**Hand-over after the customer visit: swivel-head socket ratchet, 3/8 in drive**

The customer sells hand tools to garages and mobile mechanics. They want a reversible ratchet wrench whose head swivels. Mechanics work with the drive square to the handle, then swing it into line and spin the loose fastener out like a screwdriver. Today they change tools for that.

What it has to do:
- Fit standard sockets: a male square to ISO 1174, size 10, 9.44 to 9.53 mm across flats and 11 mm long. The socket locks on and comes off one-handed.
- Give at least 80 N m for a 500 N pull on the grip, and pass the 202 N m proof torque for this drive size, both ways.
- Click at least every 4 degrees, both ways, with no more than 0.1 N m of drag on the return stroke.
- Swivel from square on one side, through in line, to square on the other. It must stay where it is put with a 180 mm extension and socket, 200 g together, hanging on it.
- Change direction and free the socket with a gloved thumb, at no more than 15 N each.
- Lie in a tray pocket 270 x 50 x 40 mm with the drive square to the handle, and hang on a 6 mm hook.
- Weigh no more than 370 g.

It lives in damp vans and gets oily hands. Garages want to open the head to clean and oil it.

Volume is 20,000 a year. It is a middle-priced tool: it should look and feel good, but it isn't a premium line.

The maker is a hand-tool forge with its own machine shop. They assemble by hand at a bench, and they have no means of staking or riveting hardened steel.

## Design

## What the pull and the tray fix

Distances along the handle run from the head's centre. A 500 N pull must give 80 N m, so the hand needs at least 160 mm of lever. I put the grip from 139 to 220 mm. Its middle is at 180 mm and gives 90 N m. With a head of 15.7 mm radius the tool is 236 mm long.

At proof torque the hand force is 202 / 0.18 = 1,120 N. That is the load case for the proof sums below.

## Getting the drive in line with the handle

| Choice | Taken | Alternative | Why it loses |
|---|---|---|---|
| Swivel axis | through the head's centre, in a fork | a hinge behind the head | in line, the drive sits about 20 mm beside the handle's axis and swings like a crank |
| Pivots | posts forged on the head | screws through the arms into the head | only 3.7 mm of wall lies over the tooth roots: three turns of M8, in a loaded ring |
| Ratchet | teeth inside the ring, pawl in the drive | toothed drive, pawl beside it | in the same 20.6 mm space a 4 mm pawl leaves a 16.6 mm wheel, and tooth force rises by a quarter |
| Teeth | 100 (3.6 degrees) | 72, or 90 | 72 gives 5 degrees; 90 gives 4.0 with nothing in hand |
| Ball retainer | pressed bush | staked lip | the shop can't stake a hard square |

The head ring is a 13 mm slice of a ball, 31.4 mm across. It turns through a throat of 16 mm radius with 0.3 mm to spare. Travel ends about 46 degrees past square each way, where the drive meets the throat.

## A fork that opens once

Solid posts need arms that spread. A 1.5 mm slit runs from the throat to about 95 mm. Each arm moves out 3.4 mm to pass its post. For the half-round shank, 3EδcL/(L³ − a³), with δ = 3.4, c = 3.76, L = 95 and a = 46.5 mm, gives about 990 MPa. That is some 0.7 of yield at 50 HRC.

An M5 screw across the neck then draws the arms together on two disc springs at about 300 N. Friction at their inner edges, at a coefficient of 0.12, is 2 × 300 × 0.12 × 4.25 = 306 N mm. The hanging extension asks 0.2 × 9.81 × 101 = 198 N mm with its weight at mid-length, and somewhat more with the socket at the far end. The slit stays open, so the friction can be reset.

At proof torque the posts carry 202,000 / 32.2 = 6.3 kN each, or 265 MPa of bearing pressure on 3 mm of contact.

The slit costs strength, because the two halves of the shank slide on each other in bending. At 13 mm, level with the fork and ring, the shank would pass yield by a third at proof torque. At 16 mm it would weigh about 50 g more and break the mass limit. So it is 14.5 mm and swells out of the neck: (14.5 / 13)³ = 1.39 makes up for the third, for about 24 g and an eighth more spreading stress.

## A pawl that wedges

The teeth are 0.3 mm deep with tips at 10 mm radius. At proof torque they see 202,000 / 10.15 = 20 kN, too much for two or three such teeth. So ten engage at once.

The pawl slides on a flat seat in the drive body, with ten teeth toward each end. Slid 0.9 mm one way, it wedges between seat and ring. In the middle its first teeth have dropped 0.9 × sin 32° = 0.48 mm, clear of the ring. The seat's reaction, about 202,000 / 7.5 = 27 kN, goes through the body's flange and the cover into a plain recess at each end of the ring's teeth.

A light coil spring pushes the pawl with 1 N, rising to 1.4 N on the return stroke. At 10 mm radius that is 0.014 N m; friction may double it.

## Two thumb controls on one axis

**Direction.** A scalloped dial, 24.6 mm across, turns 14 degrees each side of centre. One of its two prongs presses the pawl's spring from the side wanted. A 3 mm ball under about 6 N snaps between two dimples. The dial turns the way in which the drive is locked, so the square can't follow it.

**Socket.** A pin runs down the drive's centre. A level land on it backs the 4.5 mm ball, so pulling on the socket can't push the pin down. Pressing the button 2.3 mm brings a pocket down behind the ball, which can then sink 0.8 mm. The spring gives 1.19 N/mm × 6.6 = 8 N at rest and 10.6 N pressed.

## Pieces and how they are made

At 20,000 a year, forging dies and moulds are worth having.

| Piece | Material | Process | What it asks of the shape |
|---|---|---|---|
| Handle | 42CrMo4, 50 HRC, chrome | drop forge, turn, mill, saw, polish | flat parting, crowned sides, a slit one saw wide |
| Head ring | 42CrMo4, 52 HRC, chrome | forge, turn, broach | recesses wider than the tooth roots, so the broach runs through |
| Drive body | 42CrMo4, 52 HRC, blackened | forge, turn, mill, drill | both journals in one chucking; a pocket open to a cutter |
| Cover | 42CrMo4, 52 HRC, blackened | turn from tube | rim and bore in one chucking |
| Pawl | 42CrMo4, 52 HRC, blackened | metal injection moulding | teeth wholly in one mould half, cored middle |
| Ball bush | 42CrMo4, 45 HRC, blackened | turn, harden, grind | softer than its seat |
| Release pin | 42CrMo4, chrome | cold head, mill | small head, radius under it |
| Dial | zinc, painted black | die cast | draft, no undercut |
| Grip core, skin | PP, TPE | moulded on the tail in two shots | a collar and a band for the moulds to shut on |
| Three coil springs | spring steel | coiled | closed ends |

Bought in: M5 x 16 socket screw, two disc springs, two cup plugs for the pivot holes, spiral retaining ring, snap ring and both balls.

## Building it from the inside out

1. Into the body go the detent spring and ball, dial and snap ring, then the release spring and pin.
2. With the button down, fit the ball and press in the bush.
3. Slide pawl and spring in from the side, oiled and in full sight.
4. Drop this unit into the ring from the dial's side. Fit the cover and wind in the retaining ring.
5. Press the plugs into the handle, which already has its grip. Put a disc spring on each post, spread the fork and let it close on the head.
6. Fit the cross screw with thread lock and set the friction.

Unwinding the retaining ring on the square's side opens the head again.

## Verdicts against the brief

| Target | Verdict |
|---|---|
| Square 9.44 to 9.53 mm, 11 long | met: 9.47 to 9.53, 11 |
| Socket locks, one-handed release | lock met by the land; the button must be pressed to fit a socket as well as to free it, so one-handed use is to be tested |
| 80 N m at 500 N | met by the lever: 90 N m; the square's lasting strength is not shown until the bush is changed and fatigue tested |
| 202 N m proof, both ways | missed by estimate, as the ring passes yield; to be tested once its wall is thicker |
| Click within 4 degrees | met: 3.6, both ways |
| Return drag 0.1 N m | met by sum: about 0.03 |
| Swivel through 180 degrees | met: about 272 |
| Holds 200 g on 180 mm | 0.31 against a little over 0.20 N m by sum; to be tested |
| Button 15 N | 10.6 N by sum; missed with the drive in line, where the handle's neck leaves only 4 mm over the button; otherwise to be tested with a glove, as the button ends 1.8 mm below the dial's face. Will the customer accept swinging the head square first? A longer fork costs weight |
| Dial 15 N | estimated 6 to 10 N at the rim; to be tested |
| Tray 270 x 50 x 40 mm | met: 236 x 43 x 34 |
| 6 mm hook | met: hole 13 x 7 |
| 370 g | estimated 365 g, before the changes to ring, fork and cross screw; to be weighed |
| Damp and oil | chrome on handle and ring, blackened drive, oil inside; the grip's TPE must be a grade that stands oil; to be tested |
| Head opens for cleaning | met: the retaining ring unwinds from its notch, and cover and drive come out |
| Middle price | not costed; pieces, plating and bench time must be priced before release |

The proof torque is the weak spot. Even a solid 9.5 mm square sees 202,000 / (0.208 × 9.5³) = 1,130 MPa of shear at its skin, above the roughly 870 MPa at which this steel yields, though fully yielded it would carry 870 × 9.5³ / 3 = 249 N m. The bore and the bush's seat take a good part of that, so only the proof test can tell. The ring is also estimated to pass yield at the skin, by up to a third, and the slit shank comes just short of it. The ring needs a thicker wall and so a wider fork, as the throat has only 0.3 mm to spare; both must stay within the 5 g left. The cross screw and the pawl's end teeth yield locally, so the screw must be stouter and the teeth must share the load more evenly. A slight permanent set is possible, so samples must be proof tested before release, including some at the loose end of the tolerances.

Other trade-offs:
- The pressed bush strains the rim of its seat, which yields locally from an estimated 75 N m, so within normal use. Repeated pulls could snap the square there, so the bush needs a lighter press, or a smaller hole, proven by fatigue tests at 90 N m before release, as the rim of even an empty hole yields there.
- The head has no seal, only close flanges.
- A dial left in the middle is in neutral. A hard pull then throws the hand. The dimples meet in a ridge, but friction can still balance the ball on it, so the detent's shape must push the dial off the middle by itself; a stiffer spring would raise the friction as well.
- A pawl under torque changes over only when the handle is eased.

Open points, not yet in the model that follows:
- Ring, fork, bush, cross screw, pawl and detent hold up its release.
- The button in line needs the customer's answer before the forging die is cut.

design.py (build123d, millimetres) builds the pieces and their assembly, and ends with product, the parts list, where each made piece names the folder of its shop programs. Its other words: bodies: what moves as one, the first standing still; joins: how the copies of a body hold; joints: a tree, each at 0 in the pose drawn; after: joints that move first; holds_by: the pair that keeps a setting, or hand, or load; flexible: thin and springy; stops: copies that meet at the end of a range; followers: pushed along until they touch; springs: their two ends; order: each copy with the way it comes from, and how far; show: about six seconds of the product at work; stands: false if it is held, hung or bolted down; window: a spring in windows of both bodies; in_place: wound, tied or threaded where it sits; yearly: how many are made in a year; spec: the ratings, loads, sizes and flows of such a product; tolerances: datums, sizes and fits that matter, by piece.

FILE: design.py
"""Swivel-head socket ratchet, 3/8 in drive. The pieces are built about the centre of the head."""
import functools
from math import cos, radians, sin, sqrt, tan

from build123d import *


STEEL = "alloy steel 42CrMo4"
ROOT_FILLET = 0.5  # in the loaded corners of hardened pieces

# Handle
THICK, CROWN = 13, 3  # fork, neck and head ring; the bulge of the polished sides
FORK_R, ARM_Y, ARM_TIP, TIP_CORNER = 21.5, 14.6, -7, 4.5
THROAT_R, THROAT_CORNER = 16, 3.2
NECK_W, NECK_BLEND, NECK_END, SHANK_START = 24, 6, 34.5, 46.5
SHANK_D, COLLAR_D, FLARE_X, COLLAR_X, GRIP_X = 14.5, 16.5, 134, 137.5, 139  # the shank makes up for its slit
TAIL_D, TAIL_END = 12.5, 196
FLAT_T, FLAT_X, FLAT_L = 10, 169, 18  # two flats key the grip against twist and pull
PIVOT_D, SLIT_W, SLIT_END = 8, 1.5, 99
SAW_D, SAW_Z = 63, 17  # the slit ends in the saw's arc
SCREW_X, SCREW_SEAT, SCREW_CLEAR, COUNTERBORE_D = 29.5, -6.5, 5.5, 9
SCREW_D, SCREW_L, SCREW_HEAD, SCREW_KEY = 5, 16, 8.5, 4  # ISO 4762 M5 x 16, with a locking patch
CAP_D, CAP_Y, CAP_END, CAP_DOME, CAP_T = 8.1, 18.3, 21.3, 0.6, 0.6  # a cup plug closes each pivot hole flush

# Head ring: a slice of a ball, so that it swings through the throat
RING_R, RING_EDGE = 15.7, 1
POST_D, POST_REACH, POST_CHAMFER = 7.9, 3.4, 0.4  # each arm is spread by the reach to let the head in
RECESS_D, PILOT_D = 21.6, 19.8  # a plain bearing at each end of the teeth; the bore that leads the broach
TEETH, TIP_R, ROOT_R, TEETH_LOW, TEETH_HIGH, LEAD_IN = 100, 10, 10.3, -5, 4.5, 0.4  # the broach holds both radii to 0.025
DISC_OD, DISC_ID, DISC_T, DISC_HIGH = 12.5, 8.5, 0.5, 0.6  # 0.8 high when free; 300 N as fitted

# Drive body: it goes in from the dial's side, and is held by a retaining ring on the square's side
SQUARE, SQUARE_L, STEM_D = 9.5, 11, 12.5  # the driving square of ISO 1174, size 10 (3/8 in)
TIP_Z, TIP_D, TIP_CHAMFER, STEM_FILLET = -22, 8.5, 1.2, 1
FLANGE_D, FLANGE_TOP, EDGE = 21.5, 5.9, 0.2  # the upper journal
HUB_D, HUB_LOW = 19.7, -4.4  # clear of the teeth
JOURNAL_D, JOURNAL_END = 16.9, -9.2  # the lower journal stands in the cover
COVER_ID, COVER_T, END_PLAY = 17, 1.6, 0.2
GROOVE_D, GROOVE_W, RETAINER_OD, RETAINER_T = 16.2, 1.1, 19.6, 1  # a spiral ring for a 17 shaft
NECK_D, NECK_TOP = 7, 8.5  # the dial turns on it, and the button bottoms on it
CLIP_OD, CLIP_ID, CLIP_T, CLIP_GROOVE_W = 8.1, 6.7, 0.7, 0.8  # a snap ring for a 7 shaft
SEAT_Y, SEAT_LOW = 3.2, -4.8  # the pawl slides between this floor and the flange
NOTCH_Y, NOTCH_W = 3.7, 13.2  # in the flange; its ends stop the dial
BORE_D, SOCKET_D, SOCKET_Z = 3.5, 5, -1
BALL_D, BALL_HOLE, BALL_PROUD = 4.5, 4.6, 0.75
BUSH_D, BUSH_Y, BUSH_L, BUSH_TIGHT = 5.5, 2.15, 2.5, 0.1  # the square is too hard to stake: a tempered bush stops ball and pin
BUSH_BORE, BUSH_MOUTH, DRILL_POINT = 4.7, 4.1, 118  # bore and mouth close by BUSH_TIGHT as it is pressed in

# Pawl
PAWL_SHIFT, PAWL_TEETH, PAWL_PLAY, PAWL_END_PLAY = 0.9, range(9, 19), 0.02, 0.1  # ten teeth wedge at either end
PAWL_LEAN = 1.5  # each row of teeth leans inward about its first tooth
HUMP_TOP, HUMP_R, CORE_D, CORE_L = 9.85, 5, 2.6, 5.5
TROUGH_L, TROUGH_W, TROUGH_Y = 7, 2.8, 6.6  # the spring lies half in it

# Dial
DIAL_D, DIAL_Z, DIAL_RIM_Z, DIAL_TOP_D, DIAL_TOP, WELL_D = 24.6, 6.7, 7.4, 17.5, 11.4, 9.2
SCALLOPS, SCALLOP_R, SCALLOP_AT, SCALLOP_Z, SCALLOP_TURN = 4, 7.5, 13.5, 7.9, 8
BOSS_D, BOSS_Z, DIAL_BORE, WELL_Z, DIAL_TURN = 21, 6, 7.1, 7.3, 14  # it turns so far to each side of centre
PRONG_X, PRONG_Z, PRONG_W = -2, 4.7, 3  # where a prong's face stands when it pushes the pawl's spring
DETENT_D, DETENT_HOLE, DETENT_R, DETENT_FLOOR = 3, 3.1, 7.2, -2.6
DIMPLE_R, DIMPLE_DEPTH, DIMPLE_SLOPE = 2, 1.3, 40  # two cones, which meet in a ridge

# Release pin
BUTTON_D, BUTTON_Z, BUTTON_TOP, BUTTON_DOME = 8.8, 10.8, 11.9, 0.3
PIN_D, PIN_END, POCKET_R, LAND_PLAY, BALL_SINK = 3.4, -19.6, 2.5, 0.05, 0.8

# Coil springs: outside diameter, wire, active coils, free length
RELEASE_SPRING = 4.7, 0.5, 7, 18.4
PAWL_SPRING = 2.6, 0.25, 7, 8.8
DETENT_SPRING = 2.9, 0.4, 10, 10.6

# Grip
GRIP_END, NOSE_R, BAND_X, BAND_R = 220, 9.6, 141.8, 10.2
GRIP = [(143.5, 10.4), (155, 11.3), (170, 11.8), (190, 11.8), (203, 11.3), (212, 9.2), (218, 4.9), (GRIP_END, 0)]  # x, radius
HANG_X, HANG_L, HANG_W, HANG_EDGE = 207, 13, 7, 0.8
SKIN, SLEEVE_D = 2.5, 15.5
CORE_TIP = [(211, 6.9), (214, 5.3), (216, 3.4), (GRIP_END - SKIN, 0)]
WINDOW = [(TAIL_END + 2, 5), (210, 5), (215, 2)]  # half of the core's eye
PAD_X, PAD_D = 175, 3  # the core is gated on a pad under the skin
CHANNEL_W = 5  # lets the skin flow past the core's band, underneath

PITCH = 360 / TEETH
DRIVE_POSE = 64 * PITCH
RING_FLAT, POST_END = ARM_Y - DISC_HIGH, ARM_Y + POST_REACH
SWIVEL_BACK = 46  # here the square meets the throat
SAW_X = SLIT_END - sqrt((SAW_D / 2) ** 2 - (SAW_Z - SHANK_D / 2) ** 2)
COVER_Z = TEETH_LOW - COVER_T
GROOVE_Z, CLIP_GROOVE_Z = COVER_Z - END_PLAY - RETAINER_T, WELL_Z + CLIP_T - CLIP_GROOVE_W
PAWL_TOP = TEETH_HIGH - PAWL_END_PLAY
BALL_Y, BALL_Z, STROKE = SQUARE / 2 + BALL_PROUD - BALL_D / 2, TIP_Z + SQUARE_L / 2, BUTTON_Z - NECK_TOP
BUSH_LIP = BALL_Y + sqrt(BALL_D**2 - (BUSH_MOUTH - BUSH_TIGHT) ** 2) / 2 - BUSH_Y
LAND_Y, POCKET_Y, POCKET_Z = BALL_Y - BALL_D / 2 - LAND_PLAY, BALL_Y - BALL_D / 2 - BALL_SINK, BALL_Z + STROKE
LAND_Z = BALL_Z + sqrt((POCKET_R - BALL_D / 2) ** 2 - (LAND_Y + POCKET_R - BALL_Y) ** 2)
DETENT_Z = BOSS_Z + DETENT_R * sin(radians(DIAL_TURN)) * tan(radians(DIMPLE_SLOPE)) - DETENT_D / 2 / cos(radians(DIMPLE_SLOPE))
DETENT_SEAT = DETENT_Z - sqrt((DETENT_D / 2) ** 2 - (DETENT_SPRING[0] / 2 - DETENT_SPRING[1]) ** 2)
TROUGH_END, DIMPLE_Y = PAWL_SHIFT + TROUGH_L / 2, DETENT_R * cos(radians(DIAL_TURN))
STANDING = (Align.CENTER, Align.CENTER, Align.MIN)


def corner(sketch, x, y):
    return sketch.vertices().sort_by_distance((x, y))[0]


def side(width, bulge, height=THICK):
    """One crowned side of the handle: half an ellipse across X."""
    return Plane.YZ * Pos(width / 2 - bulge) * Edge.make_ellipse(bulge, height / 2, start_angle=-90, end_angle=90)


def shoulder():
    """The flat neck runs out into the round shank."""
    sections = []
    for t in (0, 0.15, 0.35, 0.65, 0.85):
        ease = t * t * (3 - 2 * t)
        width, bulge, height = [a + ease * (b - a) for a, b in ((NECK_W, SHANK_D), (CROWN, SHANK_D / 2), (THICK, SHANK_D))]
        far = Pos(NECK_END + t * (SHANK_START - NECK_END)) * side(width, bulge, height)
        near = far.rotate(Axis.X, 180)
        sections.append(Wire([far, Edge.make_line(far @ 1, near @ 0), near, Edge.make_line(near @ 1, far @ 0)]))
    arcs = [Edge.make_circle(SHANK_D / 2, Plane.YZ.offset(SHANK_START), a, b) for a, b in ((-88, 88), (88, 92), (92, 268), (268, 272))]
    return Solid.make_loft([*sections, Wire(arcs)])


@functools.cache
def handle_body():
    """Fork, neck, shank and collar, before the throat is opened."""
    reach, front, neck = FORK_R - CROWN, ARM_TIP + CROWN, NECK_W / 2 - CROWN
    waist = (sqrt(reach**2 - neck**2), neck)
    with BuildSketch() as plan:  # half of the flat top
        with BuildLine():
            Polyline(waist, (NECK_END, neck), (NECK_END, 0), (front, 0), (front, reach), (0, reach))
            RadiusArc((0, reach), waist, reach)
        make_face()
        fillet(corner(plan, *waist), NECK_BLEND + CROWN)
        fillet(corner(plan, front, reach), TIP_CORNER - CROWN)
    rim = Wire(plan.edges().filter_by(lambda e: e.center().Y > 0.1 and e.center().X < NECK_END - 0.1))
    crown = Pos(NECK_END) * side(NECK_W, CROWN)
    with BuildPart() as body:
        extrude(plan.sketch, THICK / 2, both=True)
        sweep(Face(Wire([crown, Edge.make_line(crown @ 1, crown @ 0)])), rim)
        mirror(about=Plane.XZ)
        add(shoulder())
        with BuildSketch():
            with BuildLine():
                flare, collar = (FLARE_X, SHANK_D / 2), (COLLAR_X, COLLAR_D / 2)
                Polyline(flare, (SHANK_START, SHANK_D / 2), (SHANK_START, 0), (GRIP_X, 0), (GRIP_X, COLLAR_D / 2), collar)
                TangentArc(flare, collar, tangent=(1, 0))
            make_face()
        revolve(axis=Axis.X)
    return body.part


def throat(stock=0):
    with BuildSketch() as opening:
        Circle(THROAT_R - stock)
        Rectangle(2 * THROAT_R, 2 * (ARM_Y - stock), mode=Mode.INTERSECT)
        Rectangle(FORK_R, 2 * (ARM_Y - stock), align=(Align.MAX, Align.CENTER))
        fillet(opening.vertices().filter_by(lambda v: v.X > 1 and abs(v.Y) > 1), THROAT_CORNER)
    return opening.sketch


def tail_flats():
    with BuildPart() as flats:
        with BuildSketch(Plane.XZ):
            with Locations((FLAT_X, FLAT_T / 2)):
                Trapezoid(FLAT_L + 10, 3, 150, align=(Align.CENTER, Align.MIN))
            mirror(about=Plane.XZ)
        extrude(amount=TAIL_D, both=True)
    return flats.part


def tail():
    with BuildPart() as rod:
        with BuildSketch():
            with BuildLine():
                root, foot = (GRIP_X, TAIL_D / 2 + ROOT_FILLET), (GRIP_X + ROOT_FILLET, TAIL_D / 2)
                Polyline(root, (GRIP_X, 0), (TAIL_END, 0), (TAIL_END, TAIL_D / 2 - 1), (TAIL_END - 1, TAIL_D / 2), foot)
                RadiusArc(foot, root, ROOT_FILLET)
            make_face()
        revolve(axis=Axis.X)
        add(tail_flats(), mode=Mode.SUBTRACT)
    return rod.part


def make_handle():
    with BuildPart() as handle:
        add(handle_body())
        add(tail())
        extrude(throat(), THICK, both=True, mode=Mode.SUBTRACT)
        with BuildSketch(Plane.XZ):
            Circle(PIVOT_D / 2)
            with Locations((SCREW_X, 0)):
                Circle(SCREW_D / 2)  # M5 in the far arm
        extrude(amount=2 * FORK_R, both=True, mode=Mode.SUBTRACT)
        for d, y in ((SCREW_CLEAR, 0), (COUNTERBORE_D, SCREW_SEAT)):
            with BuildSketch(Plane.XZ.offset(-y)), Locations((SCREW_X, 0)):
                Circle(d / 2)
            extrude(amount=NECK_W, mode=Mode.SUBTRACT)
        with BuildSketch(Plane.XZ):
            SlotCenterPoint((0, SAW_Z), (SAW_X, SAW_Z), SAW_D)
        extrude(amount=SLIT_W / 2, both=True, mode=Mode.SUBTRACT)
    return handle.part


def tooth_points(numbers):
    """The corners of the ring's tooth gaps, counted clockwise from +Y."""
    gap = ((-0.42, TIP_R), (-0.05, ROOT_R), (0.05, ROOT_R), (0.42, TIP_R))
    return [(r * sin(radians((k + part) * PITCH)), r * cos(radians((k + part) * PITCH))) for k in numbers for part, r in gap]


def make_head_ring():
    with BuildPart() as ring:
        with BuildSketch(Plane.XZ) as ball:
            Circle(RING_R)
            Rectangle(RING_R + 1, THICK, align=(Align.MIN, Align.CENTER), mode=Mode.INTERSECT)
            fillet(ball.vertices().filter_by(lambda v: v.X > 1 and abs(v.Y) > 1), RING_EDGE)
        revolve()
        Box(3 * RING_R, 2 * RING_FLAT, 2 * THICK, mode=Mode.INTERSECT)
        with BuildSketch() as posts:
            Polygon((0, 0), (DISC_OD / 2, 0), (DISC_OD / 2, RING_FLAT), (POST_D / 2, RING_FLAT), (POST_D / 2, POST_END), (0, POST_END), align=None)
            fillet(corner(posts, POST_D / 2, RING_FLAT), ROOT_FILLET)
            chamfer(corner(posts, POST_D / 2, POST_END), POST_CHAMFER)
            mirror(about=Plane.XZ)
        revolve(axis=Axis.Y)
        with BuildSketch(Plane.XZ):  # a recess at each end, and the lead-in of the teeth
            pilot, recess, mouth = PILOT_D / 2, RECESS_D / 2, THICK / 2
            Polygon((0, -mouth), (recess, -mouth), (recess, TEETH_LOW), (pilot + LEAD_IN, TEETH_LOW), (pilot, TEETH_LOW + LEAD_IN),
                    (pilot, TEETH_HIGH - LEAD_IN), (pilot + LEAD_IN, TEETH_HIGH), (recess, TEETH_HIGH), (recess, mouth), (0, mouth), align=None)
        revolve(mode=Mode.SUBTRACT)
        with BuildSketch():
            Polygon(*tooth_points(range(TEETH))[::-1], align=None)
        extrude(amount=THICK, both=True, mode=Mode.SUBTRACT)
    return ring.part


def make_drive_body():
    stem, journal, hub, flange, neck = STEM_D / 2, JOURNAL_D / 2, HUB_D / 2, FLANGE_D / 2, NECK_D / 2
    with BuildPart() as body:
        with BuildSketch(Plane.XZ) as profile:
            Polygon((BORE_D / 2, TIP_Z), (TIP_D / 2, TIP_Z), (stem, TIP_Z + TIP_CHAMFER), (stem, JOURNAL_END), (journal, JOURNAL_END),
                    (journal, HUB_LOW), (hub, HUB_LOW), (hub, TEETH_HIGH), (flange, TEETH_HIGH), (flange, FLANGE_TOP), (neck, FLANGE_TOP),
                    (neck, NECK_TOP), (SOCKET_D / 2, NECK_TOP), (SOCKET_D / 2, SOCKET_Z), (BORE_D / 2, SOCKET_Z), align=None)
            fillet(corner(profile, stem, JOURNAL_END), STEM_FILLET)
            fillet([corner(profile, journal, HUB_LOW), corner(profile, hub, TEETH_HIGH)], ROOT_FILLET)
            fillet(corner(profile, neck, FLANGE_TOP), EDGE)
            chamfer(corner(profile, journal, JOURNAL_END), LEAD_IN)
            chamfer([corner(profile, hub, HUB_LOW), corner(profile, flange, TEETH_HIGH), corner(profile, neck, NECK_TOP)], EDGE)
            for d, z, width in ((GROOVE_D, GROOVE_Z, GROOVE_W), (CLIP_ID, CLIP_GROOVE_Z, CLIP_GROOVE_W)):
                with Locations((d / 2, z)):
                    Rectangle(1, width, align=Align.MIN, mode=Mode.SUBTRACT)
        revolve()
        for plane in (Plane.XZ, Plane.YZ):  # the square
            with BuildSketch(plane):
                with Locations((SQUARE / 2, TIP_Z + SQUARE_L)):
                    RectangleRounded(STEM_D, 2 * SQUARE_L, STEM_FILLET, align=(Align.MIN, Align.MAX))
                mirror(about=Plane.YZ)
            extrude(amount=STEM_D, both=True, mode=Mode.SUBTRACT)
        with BuildSketch(Plane.YZ), Locations((SEAT_Y, SEAT_LOW)):  # the pawl's seat
            RectangleRounded(HUB_D, TEETH_HIGH - SEAT_LOW, ROOT_FILLET, align=Align.MIN)
        extrude(amount=HUB_D, both=True, mode=Mode.SUBTRACT)
        with BuildSketch(Plane.XY.offset(TEETH_HIGH - 1)), Locations((0, NOTCH_Y)):
            RectangleRounded(NOTCH_W, HUB_D, ROOT_FILLET, align=(Align.CENTER, Align.MIN))
        extrude(amount=THICK, mode=Mode.SUBTRACT)
        with Locations((0, -DETENT_R, DETENT_FLOOR)):
            Cylinder(DETENT_HOLE / 2, THICK, align=STANDING, mode=Mode.SUBTRACT)
        for d, y in ((BALL_HOLE, 0), (BUSH_D, BUSH_Y)):
            with BuildSketch(Plane.XZ.offset(-y)), Locations((0, BALL_Z)):
                Circle(d / 2)
            extrude(amount=-SQUARE, mode=Mode.SUBTRACT)
    return body.part


def make_ball_bush():
    outer, bore, mouth = (BUSH_D + BUSH_TIGHT) / 2, BUSH_BORE / 2, BUSH_MOUTH / 2
    with BuildPart() as bush:
        with BuildSketch(Plane.XZ):
            Polygon((bore, 0), (outer - EDGE, 0), (outer, LEAD_IN), (outer, BUSH_L), (mouth, BUSH_L), (mouth, BUSH_LIP),
                    (bore, BUSH_LIP - (bore - mouth) / tan(radians(DRILL_POINT / 2))), align=None)
        revolve()
    return bush.part


def make_cover():
    with BuildPart() as cover:
        with BuildSketch(Plane.XZ) as profile:
            with Locations((COVER_ID / 2, 0)):
                Rectangle((FLANGE_D - COVER_ID) / 2, COVER_T, align=Align.MIN)
            chamfer(profile.vertices().group_by(Axis.Y)[-1], EDGE)
        revolve()
    return cover.part


def make_pawl():
    """Each half copies the ring's teeth as they lie when the pawl has slid to that side. The first teeth bear first and draw the pawl in;
    the others come into line as the body backs off under load. The hump runs just under the ring's teeth and keeps the pawl on its seat."""
    gaps = [Vector(p) for p in tooth_points(PAWL_TEETH)]
    row = [gaps[0] + (p - gaps[0]).rotate(Axis.Z, -PAWL_LEAN) for p in gaps]
    teeth = [(p.X - PAWL_SHIFT, p.Y - PAWL_PLAY) for p in row]
    half = [*teeth, (teeth[-1][0], SEAT_Y)]
    with BuildPart() as pawl:
        with BuildSketch(Plane.XY.offset(SEAT_LOW)):
            Polygon(*half[::-1], *[(-x, y) for x, y in half], align=None)
            with Locations((0, HUMP_TOP - HUMP_R)):
                Circle(HUMP_R)
            split(bisect_by=Plane.ZX.offset(SEAT_Y))
        extrude(amount=PAWL_TOP - SEAT_LOW)
        chamfer(pawl.edges().filter_by(Axis.X).group_by(Axis.Y)[0], ROOT_FILLET)
        with BuildSketch(Plane.YZ), Locations((TROUGH_Y, PAWL_TOP)):
            Circle(TROUGH_W / 2)
        extrude(amount=TROUGH_L / 2, both=True, mode=Mode.SUBTRACT)
        with Locations((0, TROUGH_Y, SEAT_LOW)):
            Cone(CORE_D / 2, CORE_D / 2 - 0.1, CORE_L, align=STANDING, mode=Mode.SUBTRACT)
    return pawl.part

def make_dial():
    """Two prongs straddle the pawl's spring: on a stop one pushes it squarely and the other lies on the notch's end.
    The dial reverses by turning the way in which the drive is locked, so the square can't spin along with it."""
    boss, rim, well, bore = BOSS_D / 2, DIAL_D / 2, WELL_D / 2, DIAL_BORE / 2
    with BuildPart() as scallop:
        Cone(SCALLOP_R - 1, SCALLOP_R + 0.5, 5, align=STANDING)
        fillet(scallop.edges().sort_by(Axis.Z)[0], 2)
    with BuildSketch() as pushing, Locations((PRONG_X, TROUGH_Y)):
        Rectangle(NOTCH_W, PRONG_W, align=(Align.MAX, Align.CENTER))
    with BuildSketch() as stopped, Locations((0, NOTCH_Y + EDGE)):
        RectangleRounded(NOTCH_W, NOTCH_W, ROOT_FILLET, align=(Align.CENTER, Align.MIN))
    with BuildPart() as dial:
        with BuildSketch(Plane.XZ) as profile:
            Polygon((bore + 0.04, BOSS_Z), (boss - 0.1, BOSS_Z), (boss, DIAL_Z), (rim, DIAL_Z), (rim - 0.05, DIAL_RIM_Z), (DIAL_TOP_D / 2, DIAL_TOP),
                    (well + 0.15, DIAL_TOP), (well, WELL_Z), (bore, WELL_Z), align=None)
            fillet([corner(profile, rim, DIAL_RIM_Z), corner(profile, DIAL_TOP_D / 2, DIAL_TOP)], 1.2)
            fillet(corner(profile, well, WELL_Z), 0.4)
        revolve()
        with Locations((0, 0, SCALLOP_Z)), PolarLocations(SCALLOP_AT, SCALLOPS, SCALLOP_TURN):
            add(scallop.part, mode=Mode.SUBTRACT)
        with BuildSketch(Plane.XY.offset(PRONG_Z)):
            add(pushing.sketch, rotation=DIAL_TURN)
            add(stopped.sketch, rotation=-DIAL_TURN, mode=Mode.INTERSECT)
            mirror(about=Plane.YZ)
        extrude(amount=BOSS_Z - PRONG_Z)
        with Locations(*[(x * DIMPLE_R, -DIMPLE_Y, BOSS_Z - EDGE) for x in (-1, 1)]):
            run = 1 / tan(radians(DIMPLE_SLOPE))
            Cone(DIMPLE_R + (EDGE + 0.02) * run, DIMPLE_R - DIMPLE_DEPTH * run, DIMPLE_DEPTH + EDGE, align=STANDING, mode=Mode.SUBTRACT)
    return dial.part


def pin_outline():
    with BuildSketch() as outline:
        with BuildLine():
            rim = (BUTTON_D / 2, BUTTON_TOP - BUTTON_DOME)
            Polyline((0, BUTTON_TOP), (0, PIN_END), (PIN_D / 2, PIN_END), (PIN_D / 2, BUTTON_Z), (BUTTON_D / 2, BUTTON_Z), rim)
            TangentArc((0, BUTTON_TOP), rim, tangent=(1, 0))
        make_face()
        fillet(outline.vertices().filter_by(lambda v: v.X > 1), 0.3)
    return outline.sketch

def make_release_pin():
    """A level land backs the ball and locks the socket; its round end is the upper stop. The pocket above it lets the ball sink."""
    with BuildPart() as pin:
        revolve(Plane.XZ * pin_outline())
        with Locations((0, LAND_Y + POCKET_R, LAND_Z), (0, POCKET_Y + POCKET_R, POCKET_Z)):
            Sphere(POCKET_R, rotation=(0, 0, 90), mode=Mode.SUBTRACT)
        with Locations((0, LAND_Y + POCKET_R, LAND_Z)):
            Cylinder(POCKET_R, POCKET_Z - LAND_Z, align=STANDING, mode=Mode.SUBTRACT)
    return pin.part


def tube(outer, inner, length):
    with BuildPart() as part:
        with BuildSketch():
            Circle(outer / 2)
            Circle(inner / 2, mode=Mode.SUBTRACT)
        extrude(amount=length)
    return part.part


def coil(spring, length):
    return tube(spring[0], spring[0] - 2 * spring[1], length)


def make_release_spring():
    return coil(RELEASE_SPRING, BUTTON_Z - SOCKET_Z)


def make_pawl_spring():
    return coil(PAWL_SPRING, TROUGH_END - PRONG_X)


def make_detent_spring():
    return coil(DETENT_SPRING, DETENT_SEAT - DETENT_FLOOR)


def make_retaining_ring():
    return tube(RETAINER_OD, GROOVE_D, RETAINER_T)


def make_snap_ring():
    with BuildPart() as ring:
        add(tube(CLIP_OD, CLIP_ID, CLIP_T))
        Box(CLIP_OD, 1, 3 * CLIP_T, align=(Align.MIN, Align.CENTER, Align.CENTER), mode=Mode.SUBTRACT)
    return ring.part


def make_disc_spring():
    with BuildPart() as disc:
        with BuildSketch(Plane.XZ):
            Polygon((DISC_ID / 2, 0), (DISC_OD / 2, DISC_HIGH - DISC_T), (DISC_OD / 2, DISC_HIGH), (DISC_ID / 2, DISC_T), align=None)
        revolve()
    return disc.part


def make_pivot_cap():
    with BuildPart() as cap:
        with BuildSketch(Plane.XZ):
            with BuildLine():
                rim, hollow = (CAP_D / 2, CAP_END - CAP_DOME), (CAP_D / 2 - CAP_T, CAP_END - CAP_DOME - CAP_T)
                Polyline(rim, (rim[0], CAP_Y), (hollow[0], CAP_Y), hollow)
                TangentArc((0, CAP_END - CAP_T), hollow, tangent=(1, 0))
                Line((0, CAP_END - CAP_T), (0, CAP_END))
                TangentArc((0, CAP_END), rim, tangent=(1, 0))
            make_face()
        revolve()
    return cap.part


def make_ball(d):
    with BuildPart() as ball:
        Sphere(d / 2)
    return ball.part


def make_cross_screw():
    with BuildPart() as screw:
        Cylinder(SCREW_HEAD / 2, SCREW_D, align=STANDING)
        chamfer(screw.edges().sort_by(Axis.Z)[-1], 0.4)
        Cylinder(SCREW_D / 2, SCREW_L, align=(Align.CENTER, Align.CENTER, Align.MAX))
        with BuildSketch(Plane.XY.offset(SCREW_D)):
            RegularPolygon(SCREW_KEY / 2, 6, major_radius=False)
        extrude(amount=-0.55 * SCREW_D, mode=Mode.SUBTRACT)
    return screw.part


@functools.cache
def grip_body():
    """The whole grip, with its hanging hole, which widens from the middle toward both faces."""
    with BuildPart() as hole:
        for z, flare in ((0, 0), (THICK, 0.5)):
            with BuildSketch(Plane.XY.offset(z)), Locations((HANG_X, 0)):
                Ellipse(HANG_L / 2 + flare, HANG_W / 2 + flare)
        loft()
        mirror(about=Plane.XY)
    with BuildPart() as grip:
        with BuildSketch():
            with BuildLine():
                Polyline(GRIP[-1], (GRIP_X, 0), (GRIP_X, COLLAR_D / 2), (GRIP_X + 0.3, NOSE_R), (BAND_X, BAND_R), GRIP[0])
                Spline(*GRIP, tangents=((1, 0.1), (0, -1)))
            make_face()
        revolve(axis=Axis.X)
        add(hole.part, mode=Mode.SUBTRACT)
        fillet(grip.edges(Select.LAST).filter_by(lambda e: abs(e.center().Z) > SKIN), HANG_EDGE)
    return grip.part


@functools.cache
def core_body():
    """The hard core. Its band keys the skin and shuts the second mould; its eye goes round the hanging hole."""
    under = [(x + 0.4, r - SKIN) for x, r in GRIP if x < HANG_X] + CORE_TIP
    with BuildPart() as core:
        with BuildSketch():
            Polygon(*under[::-1], GRIP[0], (BAND_X, BAND_R),
                    (BAND_X - 0.4, SLEEVE_D / 2), (GRIP_X, SLEEVE_D / 2), (GRIP_X, 0), align=None)
        revolve(axis=Axis.X)
        with BuildSketch(Plane.XZ), Locations((PAD_X, 0)):
            Circle(PAD_D / 2)
        extrude(amount=GRIP[0][1])
        with BuildSketch(mode=Mode.PRIVATE) as window:
            Polygon(*WINDOW[::-1], *[(x, -y) for x, y in WINDOW], align=None)
            fillet(window.vertices(), SKIN)
        for up in (1, -1):
            extrude(window.sketch, up * THICK, taper=-1, mode=Mode.SUBTRACT)
        with BuildSketch(Plane.YZ.offset(BAND_X - 1)), Locations((0, -under[0][1] - 0.1)):
            Trapezoid(CHANNEL_W, 3, 80, align=(Align.CENTER, Align.MAX))
        extrude(amount=under[0][0] - BAND_X + 1.2, mode=Mode.SUBTRACT)
    return core.part


def make_grip_core():
    with BuildPart() as core:
        add(core_body())
        add(tail(), mode=Mode.SUBTRACT)
    return core.part


def make_grip_skin():
    with BuildPart() as skin:
        add(grip_body())
        add(core_body(), mode=Mode.SUBTRACT)
    return skin.part


HEAD = Pos(0, 0, -TIP_Z)
DRIVE = HEAD * Rot(0, 0, DRIVE_POSE)

if __name__ == "__main__":
    disc, cap = make_disc_spring(), make_pivot_cap()
    assembly = Compound(children=[
        HEAD * make_handle(),  # Handle
        HEAD * make_grip_core(),  # Grip core
        HEAD * make_grip_skin(),  # Grip skin
        HEAD * Pos(SCREW_X, SCREW_SEAT) * Rot(90, 0, 0) * make_cross_screw(),  # Cross screw, thread lock
        *[HEAD * Rot(a, 0, 0) * cap for a in (90, -90)],  # Pivot cap
        *[HEAD * Rot(a, 0, 0) * Pos(0, 0, RING_FLAT) * disc for a in (90, -90)],  # Disc spring
        HEAD * make_head_ring(),  # Head ring
        DRIVE * make_drive_body(),  # Drive body
        DRIVE * Pos(0, 0, COVER_Z) * make_cover(),  # Cover
        DRIVE * Pos(0, 0, GROOVE_Z) * make_retaining_ring(),  # Retaining ring
        DRIVE * Pos(PAWL_SHIFT, 0) * make_pawl(),  # Pawl
        DRIVE * Pos(PRONG_X, TROUGH_Y, PAWL_TOP) * Rot(0, 90, 0) * make_pawl_spring(),  # Pawl spring
        DRIVE * Rot(0, 0, -DIAL_TURN) * make_dial(),  # Dial
        DRIVE * Pos(0, 0, WELL_Z) * make_snap_ring(),  # Snap ring
        DRIVE * Pos(0, -DETENT_R, DETENT_FLOOR) * make_detent_spring(),  # Detent spring
        DRIVE * Pos(0, -DETENT_R, DETENT_Z) * make_ball(DETENT_D),  # Detent ball
        DRIVE * Pos(0, 0, SOCKET_Z) * make_release_spring(),  # Release spring
        DRIVE * make_release_pin(),  # Release pin
        DRIVE * Pos(0, BALL_Y, BALL_Z) * make_ball(BALL_D),  # Ball
        DRIVE * Pos(0, BUSH_Y, BALL_Z) * Rot(-90, 0, 0) * make_ball_bush(),  # Ball bush
    ])


def at(x, y, z):
    """A point of the drive body, in the product's frame."""
    return list((DRIVE * Pos(x, y, z)).position)


def way(x, y):
    return list(Vector(x, y).rotate(Axis.Z, DRIVE_POSE))


CENTRE, UP, DOWN = at(0, 0, 0), [0, 0, 1], [0, 0, -1]
product = {
    "name": "Swivel-head socket ratchet, 3/8 in drive",
    "yearly": 20000,
    "pieces": {
        "Handle": {"folder": "handle", "material": STEEL, "finish": "chrome"},
        "Grip core": {"folder": "grip_core", "material": "PP", "finish": "#1c3fa0 plastic"},
        "Grip skin": {"folder": "grip_skin", "material": "TPE", "finish": "black rubber"},
        "Head ring": {"folder": "head_ring", "material": STEEL, "finish": "chrome"},
        "Drive body": {"folder": "drive_body", "material": STEEL, "finish": "blackened steel"},
        "Ball bush": {"folder": "ball_bush", "material": STEEL, "finish": "blackened steel"},
        "Cover": {"folder": "cover", "material": STEEL, "finish": "blackened steel"},
        "Pawl": {"folder": "pawl", "material": STEEL, "finish": "blackened steel"},
        "Pawl spring": {"folder": "pawl_spring", "material": "spring steel"},
        "Dial": {"folder": "dial", "material": "zinc", "finish": "black paint"},
        "Detent spring": {"folder": "detent_spring", "material": "spring steel"},
        "Release pin": {"folder": "release_pin", "material": STEEL, "finish": "chrome"},
        "Release spring": {"folder": "release_spring", "material": "spring steel"},
        "Ball": {"bought": f"BALL {BALL_D}"},
        "Detent ball": {"bought": f"BALL {DETENT_D}"},
        "Cross screw, thread lock": {"bought": "ISO4762 M5x16", "finish": "blackened steel"},
        "Pivot cap": {"bought": "cup plug 8.1 x 3 for an 8 hole, pressed steel, plated", "material": "steel DC01", "finish": "chrome", "grams": 0.5},
        "Disc spring": {"bought": "disc spring 12.5 x 8.5 x 0.5, 0.8 high, 300 N at 0.6", "material": "spring steel",
                        "finish": "bright steel", "grams": 0.3, "flexible": True},
        "Retaining ring": {"bought": "spiral retaining ring 16.2 x 19.6 x 1, two turns, with removal notch", "material": "spring steel",
                           "finish": "blackened steel", "grams": 0.7, "flexible": True},
        "Snap ring": {"bought": "snap ring for a 7 shaft, flat wire 0.7 x 0.7", "material": "spring steel",
                      "finish": "blackened steel", "grams": 0.1, "flexible": True},
    },
    "bodies": {
        "handle": ["Handle-1"],
        "ring": ["Head ring-1"],
        "drive": ["Drive body-1", "Ball bush-1", "Cover-1", "Retaining ring-1", "Snap ring-1", "Release spring-1", "Detent spring-1"],
        "pawl": ["Pawl-1", "Pawl spring-1"],
        "dial": ["Dial-1"],
        "detent": ["Detent ball-1"],
        "pin": ["Release pin-1"],
        "ball": ["Ball-1"],
    },
    "joins": [
        ["Grip core-1", "Handle-1", "overmould"],
        ["Grip skin-1", "Grip core-1", "overmould"],
        ["Pivot cap-1", "Handle-1", "press"],
        ["Pivot cap-2", "Handle-1", "press"],
        ["Ball bush-1", "Drive body-1", "press"],
        ["Snap ring-1", "Drive body-1", "snap"],
        ["Head ring-1", "Handle-1", "snap"],  # a blade in the slit spreads each arm by POST_REACH, to close over its post
    ],
    "joints": [
        {"name": "swivel", "type": "hinge", "on": "handle", "moves": "ring", "at": CENTRE, "axis": [0, 1, 0],
         "range": [-SWIVEL_BACK, 180 + SWIVEL_BACK], "holds_by": ["Disc spring-1", "Head ring-1"]},  # the cross screw sets the friction
        {"name": "ratchet", "type": "hinge", "on": "ring", "moves": "drive", "at": CENTRE, "axis": DOWN},
        # From its wedge to the middle of the seat; with the dial turned over it works in the other half in the same way
        {"name": "pawl", "type": "slide", "on": "drive", "moves": "pawl", "at": at(PAWL_SHIFT, TROUGH_Y, 0), "axis": way(-1, 0),
         "range": [0, PAWL_SHIFT]},
        {"name": "dial", "type": "hinge", "on": "drive", "moves": "dial", "at": CENTRE, "axis": UP,
         "range": [0, 2 * DIAL_TURN], "holds_by": ["Detent ball-1", "Dial-1"]},
        {"name": "detent", "type": "slide", "on": "drive", "moves": "detent", "at": at(0, -DETENT_R, DETENT_Z), "axis": DOWN,
         "range": [0, DIMPLE_DEPTH]},
        {"name": "button", "type": "slide", "on": "drive", "moves": "pin", "at": CENTRE, "axis": DOWN, "range": [0, STROKE]},
        # Once the button is down the socket pushes the ball in; the flank of the pin's pocket pushes it out again
        {"name": "ball", "type": "slide", "on": "drive", "moves": "ball", "at": at(0, BALL_Y, BALL_Z), "axis": way(0, -1),
         "range": [0, BALL_SINK], "after": {"button": STROKE}, "holds_by": "load"},
    ],
    "stops": [
        *[{"joint": "swivel", "at": a, "between": ["Drive body-1", "Handle-1"]} for a in (-SWIVEL_BACK, 180 + SWIVEL_BACK)],
        *[{"joint": "dial", "at": a, "between": ["Dial-1", "Drive body-1"]} for a in (0, 2 * DIAL_TURN)],
        {"joint": "button", "at": 0, "between": ["Release pin-1", "Ball-1"]},
        {"joint": "button", "at": STROKE, "between": ["Release pin-1", "Drive body-1"]},
        {"joint": "ball", "at": 0, "between": ["Ball-1", "Ball bush-1"]},
        {"joint": "ball", "at": BALL_SINK, "between": ["Ball-1", "Release pin-1"]},
    ],
    "followers": [
        {"joint": "pawl", "between": ["Pawl-1", "Head ring-1"], "toward": -1},
        {"joint": "detent", "between": ["Detent ball-1", "Dial-1"], "toward": -1},
    ],
    "springs": [
        {"copy": "Release spring-1", "from": ["drive", at(0, 0, SOCKET_Z)], "to": ["pin", at(0, 0, BUTTON_Z)]},
        {"copy": "Detent spring-1", "from": ["drive", at(0, -DETENT_R, DETENT_FLOOR)], "to": ["detent", at(0, -DETENT_R, DETENT_SEAT)]},
        {"copy": "Pawl spring-1", "from": ["dial", at(PRONG_X, TROUGH_Y, PAWL_TOP)], "to": ["pawl", at(TROUGH_END, TROUGH_Y, PAWL_TOP)], "window": True},
    ],
    "order": [
        {"group": "cartridge", "steps": [
            {"put": ["Drive body-1"]},
            {"put": ["Detent spring-1"], "from": UP, "travel": 12},
            {"put": ["Detent ball-1"], "from": UP, "travel": 8},
            {"put": ["Dial-1"], "from": UP, "travel": 8},
            {"put": ["Snap ring-1"], "from": UP, "travel": 8},
            {"put": ["Release spring-1"], "from": UP, "travel": 15},
            {"put": ["Release pin-1"], "from": UP, "travel": 36},
            {"put": ["Ball-1"], "from": way(0, 1), "travel": 15},  # with the button down
            {"put": ["Ball bush-1"], "from": way(0, 1), "travel": 15},
            {"group": "sprung pawl", "steps": [{"put": ["Pawl-1"]}, {"put": ["Pawl spring-1"], "from": UP, "travel": 5}]},
            {"put": ["@sprung pawl"], "from": way(0, 1), "travel": 12},  # in sight, with light oil
        ]},
        {"group": "head", "steps": [
            {"put": ["Head ring-1"]},
            {"put": ["@cartridge"], "from": UP, "travel": 32},
            {"put": ["Cover-1"], "from": DOWN, "travel": 20},
            {"put": ["Retaining ring-1"], "in_place": "wound"},
            {"put": ["Disc spring-1"], "from": [0, -1, 0], "travel": 10},
            {"put": ["Disc spring-2"], "from": [0, 1, 0], "travel": 10},
        ]},
        {"put": ["Handle-1"]},
        {"put": ["Grip core-1"], "from": [1, 0, 0], "travel": 60},  # core and skin are moulded in place
        {"put": ["Grip skin-1"], "from": [1, 0, 0], "travel": 80},
        {"put": ["Pivot cap-1"], "from": [0, -1, 0], "travel": 8},
        {"put": ["Pivot cap-2"], "from": [0, 1, 0], "travel": 8},
        {"put": ["@head"], "from": [-1, 0, 0], "travel": 30},
        {"put": ["Cross screw, thread lock-1"], "from": [0, -1, 0], "travel": 25},
    ],
    "show": [
        {"move": {"ratchet": 360}, "seconds": 2, "steady": True},
        {"move": {"dial": 2 * DIAL_TURN}, "seconds": 0.5},
        {"move": {"dial": 0}, "seconds": 0.5},
        {"move": {"button": STROKE}, "seconds": 0.3},
        {"move": {"ball": BALL_PROUD}, "seconds": 0.2},
        {"move": {"ball": 0}, "seconds": 0.2},
        {"move": {"button": 0}, "seconds": 0.3},
        {"move": {"swivel": 180}, "seconds": 1.4},
        {"move": {"swivel": 0}, "seconds": 1},
    ],
    "stands": False,
    "spec": {"size": [236, None, None], "grams": 370, "loads": [{"joint": "ratchet", "newton_metres": 202}]},
    "tolerances": {
        "Handle": {"general": "ISO 2768-mK", "features": [{"at": [0, y * (ARM_Y + 2), 0], "d": PIVOT_D, "size": "H9"} for y in (1, -1)]},
        "Head ring": {"general": "ISO 2768-fH", "features": [
            *[{"at": [0, 0, z], "d": RECESS_D, "size": "H8"} for z in (TEETH_LOW - 1, TEETH_HIGH + 1)],
            *[{"at": [RECESS_D / 2 - 0.2, 0, z], "place": 0.03} for z in (TEETH_LOW, TEETH_HIGH)],
            *[{"at": [0, y * (ARM_Y + 2), 0], "d": POST_D, "size": "js9"} for y in (1, -1)]]},
        "Drive body": {"general": "ISO 2768-fH", "features": [
            *[{"at": [x * SQUARE / 2, y * SQUARE / 2, BALL_Z + 3.5], "place": 0.015} for x, y in ((1, 0), (0, 1), (-1, 0), (0, -1))],
            {"at": [HUB_D / 4, SEAT_Y, 0], "place": 0.03},
            {"at": [HUB_D / 4, SEAT_Y + 2, SEAT_LOW], "place": 0.03},
            {"at": [0, -FLANGE_D / 2, FLANGE_TOP - 0.5], "d": FLANGE_D, "size": "js8"},
            {"at": [0, -JOURNAL_D / 2, TEETH_LOW - 1], "d": JOURNAL_D, "size": "js8"},
            {"at": [0, -HUB_D / 2, 0], "d": HUB_D, "size": "h10"},
            {"at": [0, -GROOVE_D / 2, GROOVE_Z + 0.5], "d": GROOVE_D, "size": "h11"},
            *[{"at": [0, -GROOVE_D / 2 - 0.2, z], "place": 0.03} for z in (GROOVE_Z, GROOVE_Z + GROOVE_W)],
            {"at": [0, -NECK_D / 2, DIAL_Z], "d": NECK_D, "size": "h9"},
            {"at": [0, 0, BALL_Z + 5], "d": BORE_D, "size": "H9"},
            {"at": [0, BUSH_Y + 1, BALL_Z], "d": BUSH_D, "size": "H9"}]},
        "Ball bush": {"general": "ISO 2768-fH", "features": [{"at": [0, 0, BUSH_L / 2], "d": BUSH_D + BUSH_TIGHT, "size": "h8"}]},
        "Cover": {"general": "ISO 2768-fH", "features": [
            {"at": [FLANGE_D / 2, 0, COVER_T / 2], "d": FLANGE_D, "size": "js9"},
            {"at": [0, 0, COVER_T / 2], "d": COVER_ID, "size": "H9"},
            {"at": [COVER_ID / 2 + 1, 0, 0], "place": 0.04}]},
        "Pawl": {"general": "ISO 2768-fH", "features": [{"at": [0, SEAT_Y, 0], "place": 0.05}, {"at": [0, SEAT_Y + 1, PAWL_TOP], "place": 0.05}]},
    },
}
